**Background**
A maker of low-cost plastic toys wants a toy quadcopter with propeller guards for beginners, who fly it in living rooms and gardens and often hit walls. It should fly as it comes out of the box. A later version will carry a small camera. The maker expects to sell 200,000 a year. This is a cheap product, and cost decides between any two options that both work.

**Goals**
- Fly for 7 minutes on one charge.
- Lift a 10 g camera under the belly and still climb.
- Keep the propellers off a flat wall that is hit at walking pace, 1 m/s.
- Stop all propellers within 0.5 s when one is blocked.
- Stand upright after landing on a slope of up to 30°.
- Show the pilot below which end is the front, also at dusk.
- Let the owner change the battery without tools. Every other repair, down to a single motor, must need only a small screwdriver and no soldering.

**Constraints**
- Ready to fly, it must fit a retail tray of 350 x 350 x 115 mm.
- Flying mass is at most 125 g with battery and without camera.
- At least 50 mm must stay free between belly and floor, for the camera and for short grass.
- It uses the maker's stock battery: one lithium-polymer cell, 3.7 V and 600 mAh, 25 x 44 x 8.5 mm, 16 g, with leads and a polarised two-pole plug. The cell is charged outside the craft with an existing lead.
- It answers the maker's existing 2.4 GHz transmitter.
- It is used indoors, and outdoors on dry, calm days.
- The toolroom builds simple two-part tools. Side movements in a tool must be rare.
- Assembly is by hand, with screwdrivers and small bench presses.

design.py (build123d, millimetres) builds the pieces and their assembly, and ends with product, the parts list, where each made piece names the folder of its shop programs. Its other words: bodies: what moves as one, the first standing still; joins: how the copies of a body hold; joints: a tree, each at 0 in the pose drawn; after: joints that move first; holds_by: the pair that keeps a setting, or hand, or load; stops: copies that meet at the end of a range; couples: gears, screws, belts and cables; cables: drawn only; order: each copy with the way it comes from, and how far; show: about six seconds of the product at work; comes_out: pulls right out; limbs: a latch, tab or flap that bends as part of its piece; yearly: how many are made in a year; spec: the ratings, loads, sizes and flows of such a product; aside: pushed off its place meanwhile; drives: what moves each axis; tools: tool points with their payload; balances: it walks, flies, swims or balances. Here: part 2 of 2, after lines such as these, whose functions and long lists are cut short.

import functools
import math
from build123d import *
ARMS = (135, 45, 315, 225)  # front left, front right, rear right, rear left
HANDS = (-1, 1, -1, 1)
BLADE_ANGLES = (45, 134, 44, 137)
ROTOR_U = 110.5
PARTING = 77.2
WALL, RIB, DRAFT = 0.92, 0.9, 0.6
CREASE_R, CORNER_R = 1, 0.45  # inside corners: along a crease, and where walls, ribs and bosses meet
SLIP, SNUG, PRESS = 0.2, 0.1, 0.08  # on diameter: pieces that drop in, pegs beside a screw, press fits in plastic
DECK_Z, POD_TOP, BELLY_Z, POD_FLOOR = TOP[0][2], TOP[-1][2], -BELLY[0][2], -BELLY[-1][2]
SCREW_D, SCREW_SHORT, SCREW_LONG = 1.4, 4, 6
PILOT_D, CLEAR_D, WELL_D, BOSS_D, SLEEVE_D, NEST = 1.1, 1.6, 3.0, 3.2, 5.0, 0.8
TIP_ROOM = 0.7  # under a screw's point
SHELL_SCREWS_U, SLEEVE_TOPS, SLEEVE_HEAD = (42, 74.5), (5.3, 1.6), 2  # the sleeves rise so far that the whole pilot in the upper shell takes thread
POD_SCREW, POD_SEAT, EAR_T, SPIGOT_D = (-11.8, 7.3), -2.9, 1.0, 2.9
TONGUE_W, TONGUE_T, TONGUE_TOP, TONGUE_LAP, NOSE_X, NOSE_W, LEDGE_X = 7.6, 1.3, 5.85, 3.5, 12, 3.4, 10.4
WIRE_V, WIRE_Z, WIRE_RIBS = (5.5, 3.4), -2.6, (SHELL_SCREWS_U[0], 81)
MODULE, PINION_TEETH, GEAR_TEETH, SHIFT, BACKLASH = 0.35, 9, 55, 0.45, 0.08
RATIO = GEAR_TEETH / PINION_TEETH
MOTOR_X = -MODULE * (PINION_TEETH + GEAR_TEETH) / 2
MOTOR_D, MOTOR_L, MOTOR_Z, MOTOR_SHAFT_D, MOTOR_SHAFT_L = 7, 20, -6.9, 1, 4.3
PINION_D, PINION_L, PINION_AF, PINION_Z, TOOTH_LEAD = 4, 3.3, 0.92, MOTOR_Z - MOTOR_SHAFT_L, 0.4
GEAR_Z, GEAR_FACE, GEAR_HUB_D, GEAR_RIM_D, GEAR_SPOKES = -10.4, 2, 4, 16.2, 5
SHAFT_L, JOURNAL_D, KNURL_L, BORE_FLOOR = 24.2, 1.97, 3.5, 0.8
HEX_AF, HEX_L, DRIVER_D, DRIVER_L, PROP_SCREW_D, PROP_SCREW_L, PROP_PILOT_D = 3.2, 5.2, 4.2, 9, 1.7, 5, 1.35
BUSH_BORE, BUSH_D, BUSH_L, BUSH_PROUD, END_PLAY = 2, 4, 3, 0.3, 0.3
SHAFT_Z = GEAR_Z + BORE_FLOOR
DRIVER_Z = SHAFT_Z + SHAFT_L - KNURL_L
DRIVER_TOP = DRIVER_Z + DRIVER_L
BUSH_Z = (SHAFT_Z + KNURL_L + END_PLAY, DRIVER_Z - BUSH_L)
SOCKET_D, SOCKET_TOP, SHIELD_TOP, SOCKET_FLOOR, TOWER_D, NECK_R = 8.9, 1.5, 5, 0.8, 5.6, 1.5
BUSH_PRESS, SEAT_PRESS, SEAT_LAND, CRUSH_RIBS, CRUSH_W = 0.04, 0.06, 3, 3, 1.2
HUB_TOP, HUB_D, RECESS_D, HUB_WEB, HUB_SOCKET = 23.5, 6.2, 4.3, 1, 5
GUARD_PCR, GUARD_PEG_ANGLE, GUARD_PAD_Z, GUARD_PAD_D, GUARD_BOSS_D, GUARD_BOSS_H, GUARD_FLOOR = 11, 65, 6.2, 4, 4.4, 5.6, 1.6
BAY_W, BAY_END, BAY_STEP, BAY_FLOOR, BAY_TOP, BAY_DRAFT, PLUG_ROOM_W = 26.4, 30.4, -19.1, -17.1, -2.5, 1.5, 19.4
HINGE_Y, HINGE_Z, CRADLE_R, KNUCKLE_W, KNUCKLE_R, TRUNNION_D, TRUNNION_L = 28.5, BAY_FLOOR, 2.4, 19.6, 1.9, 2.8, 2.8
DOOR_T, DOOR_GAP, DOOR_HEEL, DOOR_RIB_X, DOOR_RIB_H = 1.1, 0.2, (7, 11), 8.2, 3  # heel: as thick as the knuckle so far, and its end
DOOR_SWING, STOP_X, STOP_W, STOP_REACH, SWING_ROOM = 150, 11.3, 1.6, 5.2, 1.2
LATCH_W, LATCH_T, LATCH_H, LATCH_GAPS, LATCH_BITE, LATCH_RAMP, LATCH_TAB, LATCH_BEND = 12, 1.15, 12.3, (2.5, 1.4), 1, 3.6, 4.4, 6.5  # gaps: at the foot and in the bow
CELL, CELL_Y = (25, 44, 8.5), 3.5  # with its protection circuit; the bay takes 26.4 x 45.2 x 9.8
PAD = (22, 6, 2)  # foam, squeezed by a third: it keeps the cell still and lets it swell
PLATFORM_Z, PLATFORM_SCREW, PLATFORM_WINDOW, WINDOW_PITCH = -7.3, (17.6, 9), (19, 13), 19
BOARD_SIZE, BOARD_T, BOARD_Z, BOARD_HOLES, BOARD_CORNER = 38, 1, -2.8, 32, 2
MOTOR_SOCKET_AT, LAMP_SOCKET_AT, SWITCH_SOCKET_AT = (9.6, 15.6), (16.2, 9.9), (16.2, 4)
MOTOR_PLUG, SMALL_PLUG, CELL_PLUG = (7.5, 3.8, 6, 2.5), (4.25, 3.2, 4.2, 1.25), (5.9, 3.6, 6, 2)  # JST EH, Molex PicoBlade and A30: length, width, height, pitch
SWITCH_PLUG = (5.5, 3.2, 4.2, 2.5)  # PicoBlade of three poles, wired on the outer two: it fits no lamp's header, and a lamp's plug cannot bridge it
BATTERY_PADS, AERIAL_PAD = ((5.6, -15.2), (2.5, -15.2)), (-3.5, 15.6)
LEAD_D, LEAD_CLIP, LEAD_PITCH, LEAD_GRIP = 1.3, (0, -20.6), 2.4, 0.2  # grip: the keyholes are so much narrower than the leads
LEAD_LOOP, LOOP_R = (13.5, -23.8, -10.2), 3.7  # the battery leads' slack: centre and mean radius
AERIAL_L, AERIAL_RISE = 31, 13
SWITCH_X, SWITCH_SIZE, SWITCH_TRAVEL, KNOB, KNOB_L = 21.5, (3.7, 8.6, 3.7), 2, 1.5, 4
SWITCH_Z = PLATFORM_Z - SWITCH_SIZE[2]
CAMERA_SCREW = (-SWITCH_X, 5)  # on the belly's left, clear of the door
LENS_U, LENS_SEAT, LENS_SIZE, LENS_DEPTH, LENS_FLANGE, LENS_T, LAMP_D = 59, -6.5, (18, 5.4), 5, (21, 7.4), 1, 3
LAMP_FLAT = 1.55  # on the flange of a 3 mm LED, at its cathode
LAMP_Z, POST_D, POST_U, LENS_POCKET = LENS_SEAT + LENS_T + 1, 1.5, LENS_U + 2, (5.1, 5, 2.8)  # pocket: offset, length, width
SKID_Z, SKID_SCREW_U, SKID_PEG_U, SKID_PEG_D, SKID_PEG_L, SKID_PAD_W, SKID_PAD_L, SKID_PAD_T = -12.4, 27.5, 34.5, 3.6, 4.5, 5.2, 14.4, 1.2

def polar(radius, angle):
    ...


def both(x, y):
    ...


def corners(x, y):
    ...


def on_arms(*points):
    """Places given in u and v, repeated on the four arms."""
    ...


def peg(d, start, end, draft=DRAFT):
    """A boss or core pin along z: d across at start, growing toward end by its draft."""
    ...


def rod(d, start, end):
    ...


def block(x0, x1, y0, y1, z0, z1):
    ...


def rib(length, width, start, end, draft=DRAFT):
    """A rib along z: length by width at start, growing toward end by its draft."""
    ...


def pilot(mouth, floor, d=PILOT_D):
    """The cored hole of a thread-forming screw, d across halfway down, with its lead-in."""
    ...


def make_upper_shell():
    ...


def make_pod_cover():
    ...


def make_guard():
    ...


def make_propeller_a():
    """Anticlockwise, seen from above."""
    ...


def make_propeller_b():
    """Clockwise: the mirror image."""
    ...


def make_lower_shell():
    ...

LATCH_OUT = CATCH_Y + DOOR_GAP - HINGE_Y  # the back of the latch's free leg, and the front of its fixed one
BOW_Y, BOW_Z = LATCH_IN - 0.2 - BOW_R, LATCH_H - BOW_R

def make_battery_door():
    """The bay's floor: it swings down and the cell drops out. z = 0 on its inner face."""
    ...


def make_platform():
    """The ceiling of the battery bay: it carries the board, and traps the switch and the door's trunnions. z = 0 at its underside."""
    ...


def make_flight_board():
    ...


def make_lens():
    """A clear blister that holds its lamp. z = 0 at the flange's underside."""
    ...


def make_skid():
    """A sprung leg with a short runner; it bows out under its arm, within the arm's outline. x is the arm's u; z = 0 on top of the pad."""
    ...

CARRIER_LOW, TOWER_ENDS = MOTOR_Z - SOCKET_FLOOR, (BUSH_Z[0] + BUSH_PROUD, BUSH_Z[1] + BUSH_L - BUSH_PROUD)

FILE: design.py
def make_carrier():
    """One moulding holds motor and bushes, and so the gears' centre distance. It sits on two ears and a nose. The origin is on the rotor's axis."""
    shrunk = lambda d, end: d - 2 * abs(end + EAR_T / 2) * math.tan(math.radians(DRAFT))
    with BuildPart() as relief:  # above its land the seat opens for draft, but for the crush ribs that keep the motor upright
        add(peg(MOTOR_D - SEAT_PRESS, MOTOR_Z + SEAT_LAND, SHIELD_TOP + 1))
        with PolarLocations(MOTOR_D / 2, CRUSH_RIBS):
            add(block(-1, 1, -CRUSH_W / 2, CRUSH_W / 2, MOTOR_Z, SOCKET_TOP - 0.5), mode=Mode.SUBTRACT)
    with BuildPart() as motor_cup:
        add([peg(shrunk(SOCKET_D, end), end, -EAR_T / 2) for end in (CARRIER_LOW, SOCKET_TOP)])
        add(peg(shrunk(SOCKET_D, SHIELD_TOP), SHIELD_TOP, SOCKET_TOP) & Pos(5, 0) * rib(10, 12, SHIELD_TOP, SOCKET_TOP, 2))  # the can's upper half is bare to the rotor's wash
    with BuildPart() as tower:
        add([peg(shrunk(TOWER_D + 0.2, end), end, -EAR_T / 2) for end in TOWER_ENDS])
    with BuildPart() as webs:  # from the cup to the tower, and a gusset on to the nose
        with Locations(((MOTOR_X + SOCKET_D / 2 - TOWER_D / 2) / 2, 0)):
            add([rib(6, 0.8, end, -EAR_T / 2) for end in (-5, 4.5)])
        with BuildSketch(Plane.XZ):
            Polygon((TOWER_D / 2 - 0.5, -EAR_T / 2), (TOWER_D / 2 - 0.5, -4.5), (LEDGE_X - 0.7, -EAR_T - 0.8), (LEDGE_X - 0.4, -EAR_T / 2), align=None)
        extrude(amount=0.4, both=True)
    with BuildPart() as carrier:
        with BuildSketch(Plane.XY.offset(-EAR_T)) as plate:
            with Locations(((MOTOR_X + 5) / 2, 0)):
                SlotOverall(5 - MOTOR_X + SOCKET_D - 0.6, SOCKET_D - 0.6)
            with Locations((POD_SCREW[0], 0)):
                SlotCenterToCenter(2 * POD_SCREW[1], 4.2, rotation=90)
            RectangleRounded(NOSE_X, NOSE_W, 0.8, align=(Align.MIN, Align.CENTER))
            necks = (*both(MOTOR_X + 2, SOCKET_D / 2), *both(NOSE_X - 3, NOSE_W / 2))  # where ears and nose leave the plate
            fillet([plate.vertices().sort_by_distance((x, y, 0))[0] for x, y in necks], NECK_R)
        extrude(amount=EAR_T)
        add([Pos(MOTOR_X, 0) * motor_cup.part, tower.part, webs.part])
        fillet([edge for edge in carrier.edges(Select.NEW) if edge.length > 2 * EAR_T], CORNER_R)
        with Locations(both(*POD_SCREW)):
            add(rod(SPIGOT_D, 0.25 - EAR_T - NEST, -EAR_T) + peg(SPIGOT_D - 0.5, -EAR_T - NEST, 0.25 - EAR_T - NEST, 45))
            add(rod(CLEAR_D, -2, 0), mode=Mode.SUBTRACT)
        with Locations((MOTOR_X, 0)):  # the seat of a 7 mm motor, with its lead-in
            add(rod(MOTOR_D - SEAT_PRESS, MOTOR_Z, SHIELD_TOP) + peg(MOTOR_D + SNUG, SHIELD_TOP - 0.3, SHIELD_TOP + 0.1, 15), mode=Mode.SUBTRACT)
            add(relief.part, mode=Mode.SUBTRACT)
            add(rod(PINION_D + 1, CARRIER_LOW, MOTOR_Z), mode=Mode.SUBTRACT)
        for end, way in zip(TOWER_ENDS, (1, -1)):
            add(rod(BUSH_D - BUSH_PRESS, end, end + way * (BUSH_L - BUSH_PROUD)) + peg(BUSH_D - BUSH_PRESS, end + way * 0.15, end - way * 0.05, 45), mode=Mode.SUBTRACT)
            add(peg(3.1, -EAR_T / 2, end), mode=Mode.SUBTRACT)
    return carrier.part


def teeth(count, shift, tip_d, thin):
    """The outline of an involute spur gear of 20 degrees, with a tooth on +x."""
    pitch = MODULE * count / 2
    base, root = pitch * math.cos(math.radians(20)), pitch - MODULE * (1.25 - shift)
    inv = lambda r: math.tan(a := math.acos(min(base / r, 1))) - a
    half = lambda r: math.degrees((MODULE * (math.pi / 2 + 2 * shift * math.tan(math.radians(20))) - thin) / (2 * pitch) + inv(pitch) - inv(r))
    start = max(base, root)
    radii = (start, start + 0.4 * (tip_d / 2 - start), tip_d / 2)
    edges = []
    for k in range(count):
        at = lambda r, side, turn=0: polar(r, (k + turn) * 360 / count + side * half(r))
        edges += [Edge.make_three_point_arc(*(at(r, -1) for r in radii)), Edge.make_line(at(radii[-1], -1), at(radii[-1], 1)),
                  Edge.make_three_point_arc(*(at(r, 1) for r in radii[::-1]))]
        valley = [at(start, 1), at(root, 1), at(root, -1, 1), at(start, -1, 1)]
        edges += [Edge.make_line(a, b) for a, b in zip(valley, valley[1:]) if math.dist(a, b) > 1e-6]
    return Face(Wire(edges))


def shaft_bore(mouth, way):
    """A blind seat for one end of the rotor shaft. Pressed to its floor, the two seats set the end play."""
    return rod(JOURNAL_D - PRESS, mouth, mouth + way * KNURL_L) + peg(JOURNAL_D - PRESS, mouth + way * 0.3, mouth - way * 0.05, 20)


def make_main_gear():
    tip, hub = MODULE * (GEAR_TEETH + 2 - 2 * SHIFT), BORE_FLOOR + KNURL_L
    with BuildPart() as gear:
        with BuildSketch():
            add(teeth(GEAR_TEETH, -SHIFT, tip, BACKLASH))
            Circle(GEAR_RIM_D / 2, mode=Mode.SUBTRACT)
        extrude(amount=GEAR_FACE)
        add(peg(tip - 2 * TOOTH_LEAD, GEAR_FACE, 0, 50), mode=Mode.INTERSECT)  # the teeth's upper ends lead the pinion in
        with BuildSketch():
            with PolarLocations(GEAR_RIM_D / 4 + 0.5, GEAR_SPOKES):
                Rectangle(GEAR_RIM_D / 2 - 0.4, 1.8)
        extrude(amount=1.1)
        add(peg(GEAR_HUB_D, hub, 0))
        add(shaft_bore(hub, -1), mode=Mode.SUBTRACT)
    return gear.part


def make_pinion():
    """Pressed on until the flat ram meets the end of the motor's shaft. Its lower end is chamfered to find the mesh."""
    with BuildPart() as pinion:
        with BuildSketch():
            add(teeth(PINION_TEETH, SHIFT, PINION_D, 0))
            RegularPolygon(PINION_AF / 2, 6, major_radius=False, mode=Mode.SUBTRACT)  # six flats grip the motor's 1 mm shaft
        extrude(amount=PINION_L)
        add(peg(PINION_D - 3 * TOOTH_LEAD, 0, PINION_L, 45), mode=Mode.INTERSECT)
        add(peg(PINION_AF - 0.1, PINION_L - 0.4, PINION_L + 0.05, 30), mode=Mode.SUBTRACT)
    return pinion.part


def make_rotor_shaft():
    with BuildPart() as shaft:
        add(rod(JOURNAL_D, 0, SHAFT_L))
        chamfer(shaft.edges().filter_by(GeomType.CIRCLE), 0.2)
    return shaft.part


def make_propeller_driver():
    """Pressed on the shaft's upper knurl; its hexagon drives the propeller and takes its screw."""
    with BuildPart() as driver:
        add(peg(DRIVER_D, DRIVER_L - HEX_L, 0))
        with BuildSketch(Plane.XY.offset(DRIVER_L - HEX_L)):
            RegularPolygon(HEX_AF / 2 + HEX_L * math.tan(math.radians(DRAFT)) - 0.01, 6, major_radius=False)
        extrude(amount=HEX_L, taper=DRAFT)
        add(shaft_bore(0, 1), mode=Mode.SUBTRACT)
        add(pilot(DRIVER_L, DRIVER_L + HUB_WEB - PROP_SCREW_L - TIP_ROOM, PROP_PILOT_D), mode=Mode.SUBTRACT)
    return driver.part


# ---------------------------------------------------------------- bought parts

def make_bush():
    with BuildPart() as bush:
        add(rod(BUSH_D, 0, BUSH_L))
        chamfer(bush.edges().filter_by(GeomType.CIRCLE), 0.15)
        add(rod(BUSH_BORE, 0, BUSH_L), mode=Mode.SUBTRACT)
    return bush.part


def make_motor_can():
    """The can with its fixed magnet and brush cap. z = 0 at the front face; the shaft points down."""
    bore, r = MOTOR_SHAFT_D / 2 + 0.02, MOTOR_D / 2
    with BuildPart() as can:
        with BuildSketch(Plane.XZ):
            Polygon((bore, 0), (r - 0.2, 0), (r, 0.2), (r, MOTOR_L - 0.2), (r - 0.2, MOTOR_L), (0, MOTOR_L), (0, MOTOR_L - 1.5), (r - 0.4, MOTOR_L - 1.5),
                    (r - 0.4, 1.5), (2.4, 1.5), (2.4, 14.5), (bore, 14.5), align=None)
        revolve(axis=Axis.Z)
    return can.part


def make_motor_rotor():
    """Shaft, cup winding and commutator."""
    r = MOTOR_SHAFT_D / 2
    with BuildPart() as rotor:
        with BuildSketch(Plane.XZ):
            Polygon((0, -MOTOR_SHAFT_L), (r - 0.15, -MOTOR_SHAFT_L), (r, 0.15 - MOTOR_SHAFT_L), (r, 14.55), (1, 14.55), (1, 15), (2.55, 15), (2.55, 2), (2.95, 2),
                    (2.95, 16.2), (0.8, 16.2), (0.8, MOTOR_L - 1.55), (0, MOTOR_L - 1.55), align=None)
        revolve(axis=Axis.Z)
    return rotor.part


def screw(d, length, head, high, point):
    """A pan head screw with a cross recess."""
    with BuildPart() as made:
        with BuildSketch(Plane.XZ):
            with BuildLine():
                Polyline((head * 0.35, high), (0, high), (0, -length), (point[0] / 2, -length), (d / 2, point[1] - length), (d / 2, 0), (head / 2, 0), (head / 2, high * 0.55))
                RadiusArc((head / 2, high * 0.55), (head * 0.35, high), -high * 0.7)
            make_face()
        revolve(axis=Axis.Z)
        with BuildSketch(Plane.XY.offset(high)):
            Rectangle(head * 0.55, head * 0.14)
            Rectangle(head * 0.14, head * 0.55)
        extrude(amount=-high * 0.65, mode=Mode.SUBTRACT)
    return made.part


def make_short_screw():
    return screw(SCREW_D, SCREW_SHORT, 2.7, 1.16, (0.3, 1.12))


def make_long_screw():
    return screw(SCREW_D, SCREW_LONG, 2.7, 1.16, (0.3, 1.12))


def make_propeller_screw():
    return screw(PROP_SCREW_D, PROP_SCREW_L, 3.2, 1.41, (0.3, 1.36))


def make_lamp():
    with BuildPart() as lamp:
        add(rod(LAMP_D, 1, 5.2))
        fillet(lamp.edges().sort_by(Axis.Z)[-1], 1.45)
        add(rod(3.8, 0, 1) - block(-2, -LAMP_FLAT, -2, 2, 0, 1))
        with Locations((1.27, 0), (-1.27, 0)):
            add(block(-0.25, 0.25, -0.25, 0.25, -4, 0))
    return lamp.part


def make_aerial():
    """A quarter wave of insulated wire, bent over under the dome."""
    with BuildPart() as aerial:
        with BuildLine(Plane.YZ) as path:
            FilletPolyline((0, 0), (0, AERIAL_RISE), (AERIAL_RISE - AERIAL_L - 1.7, AERIAL_RISE), radius=4)
        with BuildSketch():
            Circle(0.4)
        sweep(path=path.line)
    return aerial.part


def make_cell():
    with BuildPart() as cell:
        Box(*CELL, align=(Align.CENTER, Align.CENTER, Align.MIN))
        fillet(cell.edges().filter_by(Axis.Y), 1.5)
    return cell.part


def make_cell_pad():
    with BuildPart() as pad:
        Box(*PAD, align=(Align.CENTER, Align.CENTER, Align.MAX))
    return pad.part


def make_switch_body():
    wide, long, high = SWITCH_SIZE
    with BuildPart() as body:
        Box(wide, long, high, align=(Align.CENTER, Align.CENTER, Align.MIN))
        add(block(-KNOB / 2 - 0.03, KNOB / 2 + 0.03, -(KNOB + SWITCH_TRAVEL) / 2, (KNOB + SWITCH_TRAVEL) / 2, 0, 1), mode=Mode.SUBTRACT)
        add(block(-1.23, 1.23, -3.5, 3.5, 0.47, 2.03), mode=Mode.SUBTRACT)
        with GridLocations(0, 2.5, 1, 3):
            add(block(-0.15, 0.15, -0.3, 0.3, high, high + 2.5))
    return body.part


def make_switch_slider():
    with BuildPart() as slider:
        add(block(-1.2, 1.2, -2.4, 2.4, 0.5, 2))
        add(block(-KNOB / 2, KNOB / 2, -KNOB / 2, KNOB / 2, -KNOB_L, 0.5))
    return slider.part


def socket(long, wide, high, pitch):
    """A shrouded header for two leads; z = 0 on the board. With its keyway toward +y, pin 1, the plus, lies toward +x."""
    with BuildPart() as made:
        Box(long, wide, high, align=(Align.CENTER, Align.CENTER, Align.MIN))
        add(block(0.5 - long / 2, long / 2 - 0.5, 0.5 - wide / 2, wide / 2 - 0.5, 1.2, high), mode=Mode.SUBTRACT)
        add(block(-0.4, 0.4, 0, wide, 2, high), mode=Mode.SUBTRACT)
    return made.part


def plug(long, wide, high, pitch):
    """Its keyed plug, as it sits in the header."""
    with BuildPart() as made:
        add(block(0.49 - long / 2, long / 2 - 0.49, 0.49 - wide / 2, wide / 2 - 0.49, 1.2, high))
        add(block(-0.35, 0.35, 0, wide / 2, 2.2, high))
        add(block(-long / 2, long / 2, -wide / 2, wide / 2, high, high + 1.4))
    return made.part


def make_motor_socket():
    return socket(*MOTOR_PLUG)


def make_motor_plug():
    return plug(*MOTOR_PLUG)


def make_small_socket():
    return socket(*SMALL_PLUG)


def make_small_plug():
    return plug(*SMALL_PLUG)


def make_switch_socket():
    return socket(*SWITCH_PLUG)


def make_switch_plug():
    return plug(*SWITCH_PLUG)


def make_battery_socket():
    return socket(*CELL_PLUG)


def make_battery_plug():
    return plug(*CELL_PLUG)


# ---------------------------------------------------------------- places

BODY = Pos(0, 0, PARTING)
PODS = [BODY * Rot(0, 0, arm) * Pos(ROTOR_U, 0) for arm in ARMS]
ROTORS = [pod * Rot(0, 0, blade - arm) for pod, blade, arm in zip(PODS, BLADE_ANGLES, ARMS)]
DOWN = Rot(180, 0, 0)
BOARD = BODY * Pos(0, 0, BOARD_Z + BOARD_T)
MOTOR_SOCKETS = [BOARD * Rot(0, 0, arm - 45) * Pos(*MOTOR_SOCKET_AT) for arm in ARMS]
SMALL_SOCKETS = [BOARD * Rot(0, 0, arm - 45) * Pos(*LAMP_SOCKET_AT) * Rot(0, 0, 90) for arm in ARMS]
SWITCH_SOCKET = BOARD * Pos(*SWITCH_SOCKET_AT) * Rot(0, 0, 90)
BATTERY_PLUG = BODY * Pos(3.4, -21.5, BAY_FLOOR + CELL_PLUG[0] / 2 + SNUG) * Rot(0, -90, 0)
LAMPS = [BODY * p * Pos(0, 0, LAMP_Z) * Rot(0, 0, 90) * DOWN for p in on_arms((LENS_U, 0))]
SWITCH = BODY * Pos(SWITCH_X, 0, SWITCH_Z)
HINGE = BODY * Pos(0, HINGE_Y, HINGE_Z)
MOTORS = [pod * Pos(MOTOR_X, 0, MOTOR_Z) for pod in PODS]

if __name__ == "__main__":
    cover, guard, skid, lens, lamp = make_pod_cover(), make_guard(), make_skid(), make_lens(), make_lamp()
    carrier, bush, shaft, gear, pinion = make_carrier(), make_bush(), make_rotor_shaft(), make_main_gear(), make_pinion()
    driver = make_propeller_driver()
    can, armature, propeller_a, propeller_b = make_motor_can(), make_motor_rotor(), make_propeller_a(), make_propeller_b()
    short_screw, long_screw, propeller_screw = make_short_screw(), make_long_screw(), make_propeller_screw()
    motor_socket, motor_plug, small_socket, small_plug = make_motor_socket(), make_motor_plug(), make_small_socket(), make_small_plug()
    assembly = Compound(children=[
        BODY * make_lower_shell(),  # Lower shell-1
        BODY * make_upper_shell(),  # Upper shell-1
        *[pod * cover for pod in PODS],  # Pod cover
        *[pod * guard for pod in PODS],  # Guard
        *[rotor * Pos(0, 0, HUB_TOP) * propeller_a for rotor, hand in zip(ROTORS, HANDS) if hand > 0],  # Propeller A
        *[rotor * Pos(0, 0, HUB_TOP) * propeller_b for rotor, hand in zip(ROTORS, HANDS) if hand < 0],  # Propeller B
        *[rotor * Pos(0, 0, DRIVER_TOP + HUB_WEB) * propeller_screw for rotor in ROTORS],  # Propeller screw
        *[rotor * Pos(0, 0, DRIVER_Z) * driver for rotor in ROTORS],  # Propeller driver
        *[rotor * Pos(0, 0, SHAFT_Z) * shaft for rotor in ROTORS],  # Rotor shaft
        *[pod * Pos(0, 0, GEAR_Z) * gear for pod in PODS],  # Main gear
        *[pod * carrier for pod in PODS],  # Carrier
        *[pod * Pos(0, 0, z) * bush for pod in PODS for z in BUSH_Z],  # Bush
        *[p * can for p, hand in zip(MOTORS, HANDS) if hand < 0],  # Motor can
        *[p * armature for p, hand in zip(MOTORS, HANDS) if hand < 0],  # Motor rotor
        *[p * can for p, hand in zip(MOTORS, HANDS) if hand > 0],  # Reverse motor can
        *[p * armature for p, hand in zip(MOTORS, HANDS) if hand > 0],  # Reverse motor rotor
        *[pod * Pos(MOTOR_X, 0, PINION_Z) * pinion for pod in PODS],  # Pinion
        *[BODY * p * Pos(0, 0, LENS_SEAT) * lens for p in on_arms((LENS_U, 0))],  # Lens
        *[p * lamp for p in LAMPS[:2]],  # Red lamp
        *[p * lamp for p in LAMPS[2:]],  # Green lamp
        *[BODY * p * skid for p in on_arms((0, 0, SKID_Z))],  # Skid
        HINGE * make_battery_door(),  # Battery door-1
        BODY * Pos(0, CELL_Y, BAY_FLOOR) * make_cell(),  # Cell-1
        BATTERY_PLUG * make_battery_socket(),  # Battery socket-1
        BATTERY_PLUG * make_battery_plug(),  # Battery plug-1
        SWITCH * make_switch_body(),  # Switch body-1
        SWITCH * Pos(0, SWITCH_TRAVEL / 2) * make_switch_slider(),  # Switch slider-1
        BODY * Pos(0, 0, PLATFORM_Z) * make_platform(),  # Platform-1
        BODY * Pos(0, 0, PLATFORM_Z) * make_cell_pad(),  # Cell pad-1
        BODY * Pos(0, 0, BOARD_Z) * make_flight_board(),  # Flight board-1
        BOARD * Pos(*AERIAL_PAD) * make_aerial(),  # Aerial-1
        *[p * motor_socket for p in MOTOR_SOCKETS],  # Motor socket
        *[p * motor_plug for p in MOTOR_SOCKETS],  # Motor plug
        *[p * small_socket for p in SMALL_SOCKETS],  # Small socket
        *[p * small_plug for p in SMALL_SOCKETS],  # Small plug
        SWITCH_SOCKET * make_switch_socket(),  # Switch socket-1
        SWITCH_SOCKET * make_switch_plug(),  # Switch plug-1
        *[BODY * Pos(x, y, PLATFORM_Z + WALL) * short_screw for x, y in corners(*PLATFORM_SCREW)],  # Short screw
        *[BOARD * Pos(x, y) * short_screw for x, y in corners(BOARD_HOLES / 2, BOARD_HOLES / 2)],  # Short screw
        *[BODY * p * DOWN * short_screw for p in on_arms((SKID_SCREW_U, 0, SKID_Z - SKID_PAD_T))],  # Short screw
        *[BODY * p * DOWN * long_screw for p in on_arms(*((u, 0, top - SLEEVE_HEAD) for u, top in zip(SHELL_SCREWS_U, SLEEVE_TOPS)))],  # Long screw
        *[pod * Pos(x, y, POD_SEAT) * DOWN * long_screw for pod in PODS for x, y in both(*POD_SCREW)],  # Long screw
        *[pod * Pos(GUARD_PCR, 0, GUARD_PAD_Z + GUARD_FLOOR) * long_screw for pod in PODS],  # Long screw
    ])


# ---------------------------------------------------------------- wiring

def spot(place, *point):
    return [round(c, 2) for c in (place * Pos(*point)).position]


def waypoint(place, point, way):
    return ["frame", spot(place, *point), [round(c, 3) for c in ((place * Pos(*way)).position - place.position).normalized()]]


def lead(d, colour, *stretches):
    """A wire through (place, point, heading) after (place, point, heading)."""
    return {"d": d, "finish": f"{colour} plastic", "through": [waypoint(*s) for s in stretches]}


def into_plug(place, size, pole):
    return place, (pole * size[3] / 2, 0, size[2] + 1.4), (0, 0, -1)


def wiring():
    wires = []
    for k, arm in enumerate(BODY * p for p in on_arms((0, 0))):
        motor, tail = ROTOR_U + MOTOR_X, MOTOR_Z + MOTOR_L
        # Red and white are the motors' plus leads and go to pin 1, VM. Shaft down and through one mesh, each rotor, seen from above, turns as its motor is named.
        for pole, colour in zip((1, -1), ("red", "blue") if HANDS[k] < 0 else ("white", "black")):
            v = -0.45 * pole
            wires.append(lead(0.8, colour, (arm, (motor - 1.1, v, tail), (-1, 0, 1)), (arm, (motor - 2.5, v, tail + 0.6), (-1, 0, 0)),
                              (arm, (motor - 4.5, v, tail - 1.4), (0, 0, -1)), (arm, (motor - 5.6, v, 7.7), (-1, 0, -1)), (arm, (87.5, 1.6 + v, 1.5), (-1, 0.35, -1)),
                              (arm, (WIRE_RIBS[1], WIRE_V[1] + v, WIRE_Z), (-1, 0.1, 0)), (arm, (LENS_U, 5 + v, WIRE_Z), (-1, 0.04, 0)),
                              (arm, (WIRE_RIBS[0], WIRE_V[0] + v, WIRE_Z), (-1, 0, 0)), (arm, (31, 5 + v, 2.5), (-1, 0, 0.9)),
                              (arm, (21.5, 4.4 + 1.7 * v, 8.6), (-1, 0, 0)), into_plug(MOTOR_SOCKETS[k], MOTOR_PLUG, pole)))
        for pole, colour in ((1, "red"), (-1, "black")):
            v = 0.4 * pole
            wires.append(lead(0.5, colour, (LAMPS[k], (1.27 * pole, 0, -4), (0, 0, -1)), (arm, (LENS_U - 3, 1.27 * pole - 1.2, 2.4), (-1, -0.6, 0)),
                              (arm, (49, v - 4.8, -0.5), (-1, -0.2, -0.6)), (arm, (WIRE_RIBS[0], v - WIRE_V[0], WIRE_Z), (-1, 0, 0)),
                              (arm, (31, v - 5, 2), (-1, 0, 0.8)), (arm, (22, v - 4.5, 6.8), (-1, 0, 0)), into_plug(SMALL_SOCKETS[k], SMALL_PLUG, pole)))
    for pole, colour, pad in zip((1, -1), ("red", "black"), BATTERY_PADS):
        clip, radius = LEAD_CLIP[0] + pole * LEAD_PITCH / 2, LOOP_R - pole * LEAD_D / 2
        x, y, z = LEAD_LOOP
        # Each pair lies in a loop on the belly's floor beside the plug's room, long enough to hold both halves of the connector outside the bay.
        loop = lambda s: [(BODY, (s * PLUG_ROOM_W / 2, y - 0.8 + 0.9 * pole, z), (s, -1, 0.1)),
                          *((BODY, (s * (x + polar(radius, a)[0]), y + polar(radius, a)[1], z), (s * polar(1, a + 90)[0], polar(1, a + 90)[1], 0)) for a in (-90, 0, 90))]
        wires.append(lead(LEAD_D, colour, (BATTERY_PLUG, (pole * CELL_PLUG[3] / 2, 0, CELL_PLUG[2] + 1.4), (0, 0, 1)), *loop(-1),
                          (BODY, (2 * pole - 7.5, CELL_Y - CELL[1] / 2, z), (1, 0.7, 0))))
        wires.append(lead(LEAD_D, colour, (BATTERY_PLUG, (pole * CELL_PLUG[3] / 2, 0, 0), (0, 0, -1)), *loop(1), (BODY, (clip + LOOP_R, y + radius, z), (-1, 0, 0)),
                          (BODY, (clip, LEAD_CLIP[1], PLATFORM_Z), (0, 0, 1)), (BODY, (clip, LEAD_CLIP[1], -1), (0, 0, 1)),
                          (BODY, ((clip + pad[0]) / 2, (LEAD_CLIP[1] + pad[1]) / 2, 3), (0.5, 1, 0)), (BOARD, (*pad, 0), (0, 0, -1))))
        wires.append(lead(0.5, "yellow", (SWITCH, (0, 1.25 + 1.25 * pole, SWITCH_SIZE[2] + 2.5), (0, 0, 1)), (BODY, (SWITCH_X, 2.2 + pole, 3.8), (0, 0, 1)),
                          (BODY, (SWITCH_X - 2.65, 3 + 1.1 * pole, 6.4), (-1, 0.3, 0)), into_plug(SWITCH_SOCKET, SWITCH_PLUG, pole)))
    return wires


def copies(name, first, last):
    return [f"{name}-{k}" for k in range(first, last + 1)]


FOUR = range(1, 5)
PROPELLERS = ("Propeller B-1", "Propeller A-1", "Propeller B-2", "Propeller A-2")
CANS = ("Motor can-1", "Reverse motor can-1", "Motor can-2", "Reverse motor can-2")
ARMATURES = [name.replace("can", "rotor") for name in CANS]
LAMP_COPIES = (*copies("Red lamp", 1, 2), *copies("Green lamp", 1, 2))
UP, UNDER = [0, 0, 1], [0, 0, -1]
DOOR_OPEN = {"Battery door-1": [0, 0, -35]}
MOTOR = "coreless brushed motor 7 x 20, 3.7 V, 50000 rpm, 0.75 ohm, 1.5 A, 3.3 mN m stalled"
CLOCKWISE, ANTICLOCKWISE = f"{MOTOR}, clockwise (red and blue leads)", f"{MOTOR}, anticlockwise (white and black leads)"
SLIDE_SWITCH = "slide switch SS-12D00, 0.3 A"
BATTERY_CONNECTOR = "A30 polarised two-pole battery connector, 15 A"


def put(names, way, travel):
    return {"put": list(names), "from": way, "travel": travel}


def drive_steps(k):
    return [{"group": f"motor {k}", "steps": [{"put": [CANS[k - 1], ARMATURES[k - 1]]}, put([f"Pinion-{k}"], UNDER, 8)]},
            {"group": f"axle {k}", "steps": [{"put": [f"Main gear-{k}"]}, put([f"Rotor shaft-{k}"], UP, 8)]},
            {"group": f"drive {k}", "steps": [{"put": [f"Carrier-{k}"]}, put([f"Bush-{2 * k - 1}"], UNDER, 8), put([f"Bush-{2 * k}"], UP, 8),
                                              put([f"@axle {k}"], UNDER, 28), put([f"Propeller driver-{k}"], UP, 8), put([f"@motor {k}"], UP, 30)]},
            put([f"@drive {k}"], UP, 25)]


def white(folder, material):
    return {"folder": folder, "material": material, "finish": "white plastic"}


product = {
    "name": "Toy quadcopter with propeller guards",
    "yearly": 200000,
    "pieces": {
        "Lower shell": white("lower_shell", "ABS"),
        "Upper shell": white("upper_shell", "ABS"),
        "Pod cover": white("pod_cover", "ABS"),
        "Battery door": white("battery_door", "ABS"),
        "Platform": white("platform", "ABS"),
        "Guard": white("guard", "PP"),
        "Propeller A": white("propeller_a", "PP"),
        "Propeller B": white("propeller_b", "PP"),
        "Skid": white("skid", "PP"),
        "Main gear": white("main_gear", "acetal (POM)"),
        "Propeller driver": white("propeller_driver", "acetal (POM)"),
        "Carrier": {"folder": "carrier", "material": "PA6-GF30", "finish": "black plastic"},
        "Lens": {"folder": "lens", "material": "PS", "finish": "clear"},
        "Pinion": {"folder": "pinion", "material": "PA6", "finish": "ivory plastic"},
        "Rotor shaft": {"folder": "rotor_shaft", "material": "stainless steel 304", "finish": "stainless steel"},
        "Flight board": {"folder": "flight_board", "material": "FR4", "finish": "red plastic"},
        "Motor can": {"bought": CLOCKWISE, "material": "steel", "finish": "nickel", "grams": 2.6},
        "Motor rotor": {"bought": CLOCKWISE, "material": "steel", "finish": "steel", "grams": 0.5},
        "Reverse motor can": {"bought": ANTICLOCKWISE, "material": "steel", "finish": "nickel", "grams": 2.6},
        "Reverse motor rotor": {"bought": ANTICLOCKWISE, "material": "steel", "finish": "steel", "grams": 0.5},
        "Bush": {"bought": "oiled sintered bronze plain bearing 2 x 4 x 3", "material": "sintered bronze", "finish": "bronze", "grams": 0.18},
        "Cell": {"bought": "lithium-polymer cell 852542, 3.7 V 600 mAh 25C, with protection circuit and thermistor", "material": "pouch cell", "finish": "aluminium", "grams": 16},
        "Cell pad": {"bought": "self-adhesive PU foam tape 6 x 2, 22 long", "material": "foam", "finish": "black plastic", "grams": 0.02},
        "Battery socket": {"bought": BATTERY_CONNECTOR, "material": "PA6", "finish": "white plastic", "grams": 0.2},

        "Battery plug": {"bought": BATTERY_CONNECTOR, "material": "PA6", "finish": "white plastic", "grams": 0.2},
        "Switch body": {"bought": SLIDE_SWITCH, "material": "steel", "finish": "nickel", "grams": 0.25},
        "Switch slider": {"bought": SLIDE_SWITCH, "material": "acetal (POM)", "finish": "black plastic", "grams": 0.05},
        "Motor socket": {"bought": "JST EH header B2B-EH-A, 3 A", "material": "PA6", "finish": "ivory plastic", "grams": 0.14},
        "Motor plug": {"bought": "JST EH plug EHR-2 with contacts, 3 A", "material": "PA6", "finish": "white plastic", "grams": 0.12},
        "Small socket": {"bought": "Molex PicoBlade header 53047-0210, 1 A", "material": "PA6", "finish": "ivory plastic", "grams": 0.05},
        "Small plug": {"bought": "Molex PicoBlade plug 51021-0200 with contacts, 1 A", "material": "PA6", "finish": "white plastic", "grams": 0.04},
        "Switch socket": {"bought": "Molex PicoBlade header 53047-0310, three poles, 1 A", "material": "PA6", "finish": "ivory plastic", "grams": 0.07},
        "Switch plug": {"bought": "Molex PicoBlade plug 51021-0300, three poles, with contacts in the outer two, 1 A", "material": "PA6", "finish": "white plastic", "grams": 0.05},
        "Aerial": {"bought": "insulated copper aerial wire 0.8 x 31", "material": "copper", "finish": "white plastic", "grams": 0.05},
        "Red lamp": {"bought": "LED 3", "finish": "red plastic"},
        "Green lamp": {"bought": "LED 3", "finish": "green plastic"},
        "Short screw": {"bought": f"TAPPING {SCREW_D}x{SCREW_SHORT}"},
        "Long screw": {"bought": f"TAPPING {SCREW_D}x{SCREW_LONG}"},
        "Propeller screw": {"bought": f"TAPPING {PROP_SCREW_D}x{PROP_SCREW_L}"},
    },
    "bodies": {
        "frame": ["Lower shell-1"],
        **{f"rotor {k}": [f"Rotor shaft-{k}", f"Main gear-{k}", f"Propeller driver-{k}", PROPELLERS[k - 1], f"Propeller screw-{k}"] for k in FOUR},
        **{f"armature {k}": [ARMATURES[k - 1], f"Pinion-{k}"] for k in FOUR},
        "door": ["Battery door-1"],
        "cell": ["Cell-1"],
        "slider": ["Switch slider-1"],
    },
    "joins": [
        *([f"Bush-{k}", f"Carrier-{(k + 1) // 2}", "press"] for k in range(1, 9)),
        *([f"{a}-{k}", f"{b}-{k}", "press"] for k in FOUR for a, b in (("Main gear", "Rotor shaft"), ("Propeller driver", "Rotor shaft"), ("Guard", "Pod cover"), ("Motor plug", "Motor socket"))),
        *([name, f"Carrier-{k}", "press"] for k, name in enumerate(CANS, 1)),
        *([f"Pinion-{k}", name, "press"] for k, name in enumerate(ARMATURES, 1)),
        *([f"Small plug-{k}", f"Small socket-{k}", "press"] for k in FOUR),
        ["Switch plug-1", "Switch socket-1", "press"],
        ["Cell pad-1", "Platform-1", "glue"],
        *([name, "Flight board-1", "solder"] for name in ("Aerial-1", *copies("Motor socket", 1, 4), *copies("Small socket", 1, 4), "Switch socket-1")),
    ],
    "joints": [
        *({"name": f"rotor {k}", "type": "hinge", "on": "frame", "moves": f"rotor {k}", "at": spot(PODS[k - 1], 0, 0, BUSH_Z[1]), "axis": UP} for k in FOUR),
        *({"name": f"motor {k}", "type": "hinge", "on": "frame", "moves": f"armature {k}", "at": spot(PODS[k - 1], MOTOR_X, 0, MOTOR_Z), "axis": UP} for k in FOUR),
        {"name": "door", "type": "hinge", "on": "frame", "moves": "door", "at": spot(HINGE, 0, 0, 0), "axis": [1, 0, 0], "range": [0, DOOR_SWING],
         "after": {"latch": LATCH_BEND}, "holds_by": ["latch", "Lower shell-1"]},
        {"name": "cell", "type": "slide", "on": "frame", "moves": "cell", "at": spot(BODY, 0, CELL_Y, BAY_FLOOR), "axis": UNDER, "range": [0, CELL[2] + DOOR_T],
         "comes_out": True, "after": {"latch": LATCH_BEND, "door": DOOR_SWING}, "holds_by": ["Cell-1", "Battery door-1"]},
        {"name": "power switch", "type": "slide", "on": "frame", "moves": "slider", "at": spot(SWITCH, 0, 0, 0), "axis": [0, -1, 0], "range": [0, SWITCH_TRAVEL],
         "holds_by": ["Switch slider-1", "Switch body-1"]},
    ],
    "limbs": [{"name": "latch", "of": "Battery door-1", "box": [[-LATCH_W / 2 - 0.5, LATCH_OUT - 2, -LATCH_TAB - 0.5], [LATCH_W / 2 + 0.5, BOW_Y, LATCH_H + 0.5]],
               "at": spot(HINGE, 0, BOW_Y, LATCH_H - LATCH_T / 2), "axis": [1, 0, 0], "range": [0, LATCH_BEND]}],
    "stops": [{"joint": "door", "at": 0, "between": ["Battery door-1", "Platform-1"]}, {"joint": "door", "at": DOOR_SWING, "between": ["Battery door-1", "Lower shell-1"]},
              *({"joint": "power switch", "at": at, "between": ["Switch slider-1", "Switch body-1"]} for at in (0, SWITCH_TRAVEL))],
    "couples": [{"follows": f"motor {k}", "drive": f"rotor {k}", "ratio": -RATIO, "between": [f"Pinion-{k}", f"Main gear-{k}"]} for k in FOUR],
    # Full throttle on 3.7 V: 1.26 A a motor loses 0.45 V in cell, leads, switch and shunt and 0.95 V in the winding, and leaves 32,100 rpm and 0.79 mN m;
    #   through 55 : 9 at 90% that is 5,250 rpm and 4.4 mN m, for about 40 g of thrust. The peak is that of the 3 A limit.
    # Hover takes 4,400 rpm and 0.9 A a motor, which is 0.6 W in the winding; with climbing the cell lasts 7 minutes.
    "drives": [{"joint": f"rotor {k}", "by": [CANS[k - 1], ARMATURES[k - 1]], "rated": 0.0044, "peak": 0.0108, "speed": 31500, "brake": False} for k in FOUR],
    "tools": [{"on": "Lower shell-1", "at": spot(BODY, CAMERA_SCREW[0], 0, BELLY_Z), "payload_kg": 0.01}],
    "balances": True,
    # Rails: BAT, 3.7 V from the 15 A cell, 3.6 A in hover, 5 A at full throttle and 12 A at most, over the 15 A connector and 22 AWG to J1.
    #   LOGIC, 3.7 V, 40 mA, from BAT through the slide switch (yellow pair, three-pole J10); off, it cuts logic and drives together.
    #   VM, 3.7 V, 12 A at most, from BAT through the high-side MOSFET Q5, which LOGIC turns on by Q7.
    #   3.0 V, 40 mA, from LOGIC through the regulator U4, for the controller U1, the six-axis sensor U2 and the receiver U3 with its aerial.
    # Motors 1 to 4: 1.3 A each and 3 A at most from VM, low-side MOSFETs Q1 to Q4 with flyback diodes, 3 A plugs J2 to J5, a 26 AWG pair along each arm.
    #   Each has a shunt, R17 to R20, on an analogue input of its own. The controller reads it in every pulse and holds the motor to 3 A;
    #   one that stays at this limit, or far above the current for its throttle, for 0.15 s is blocked: Q1 to Q4 open, then Q12 turns on Q8 to Q11, a P-channel MOSFET across each motor, and all four brake. The cell's own circuit opens on a short.
    # Lamps 1 to 4: 10 mA each from VM, switched by Q6, J6 to J9, a 32 AWG pair along each arm. There are no holding brakes or encoders.
    "cables": wiring(),
    "order": [
        {"put": ["Lower shell-1"]},
        put(copies("Lens", 1, 4), UP, 15), put(LAMP_COPIES, UP, 15),
        put(["Switch body-1", "Switch slider-1"], UP, 20),
        put(["Battery door-1"], UP, 30),
        {"group": "platform", "steps": [{"put": ["Platform-1"]}, put(["Cell pad-1"], UNDER, 5)]},
        put(["@platform"], UP, 20), put(copies("Short screw", 1, 4), UP, 15),
        {"group": "board", "steps": [{"put": ["Flight board-1"]}, put(["Aerial-1", *copies("Motor socket", 1, 4), *copies("Small socket", 1, 4), "Switch socket-1"], UP, 8)]},
        put(["@board"], UP, 15), put(copies("Short screw", 5, 8), UP, 15),
        *(step for k in FOUR for step in drive_steps(k)),
        put(copies("Pod cover", 1, 4), UP, 25), put(copies("Long screw", 9, 16), UNDER, 20),
        put([*copies("Motor plug", 1, 4), *copies("Small plug", 1, 4), "Switch plug-1"], UP, 12),
        put(["Upper shell-1"], UP, 25), put(copies("Long screw", 1, 8), UNDER, 25),
        {**put(["Cell-1"], UNDER, 15), "aside": DOOR_OPEN}, {**put(["Battery socket-1", "Battery plug-1"], UNDER, 12), "aside": DOOR_OPEN},
        put(copies("Skid", 1, 4), UNDER, 12), put(copies("Short screw", 9, 12), UNDER, 12),
        put(copies("Guard", 1, 4), UP, 20), put(copies("Long screw", 17, 20), UP, 12),
        put(PROPELLERS, UP, 12), put(copies("Propeller screw", 1, 4), UP, 10),
    ],
    "show": [
        {"light": True, "seconds": 0.6},
        {"move": {f"rotor {k}": HANDS[k - 1] * 360 for k in FOUR}, "seconds": 1.4},
        {"move": {f"rotor {k}": HANDS[k - 1] * 3600 for k in FOUR}, "seconds": 4, "steady": True},
    ],
    "spec": {"size": [317.5, 317.5, 102], "grams": 102, "volts": 3.7, "watts": 19, "run_hours": 0.117},
}
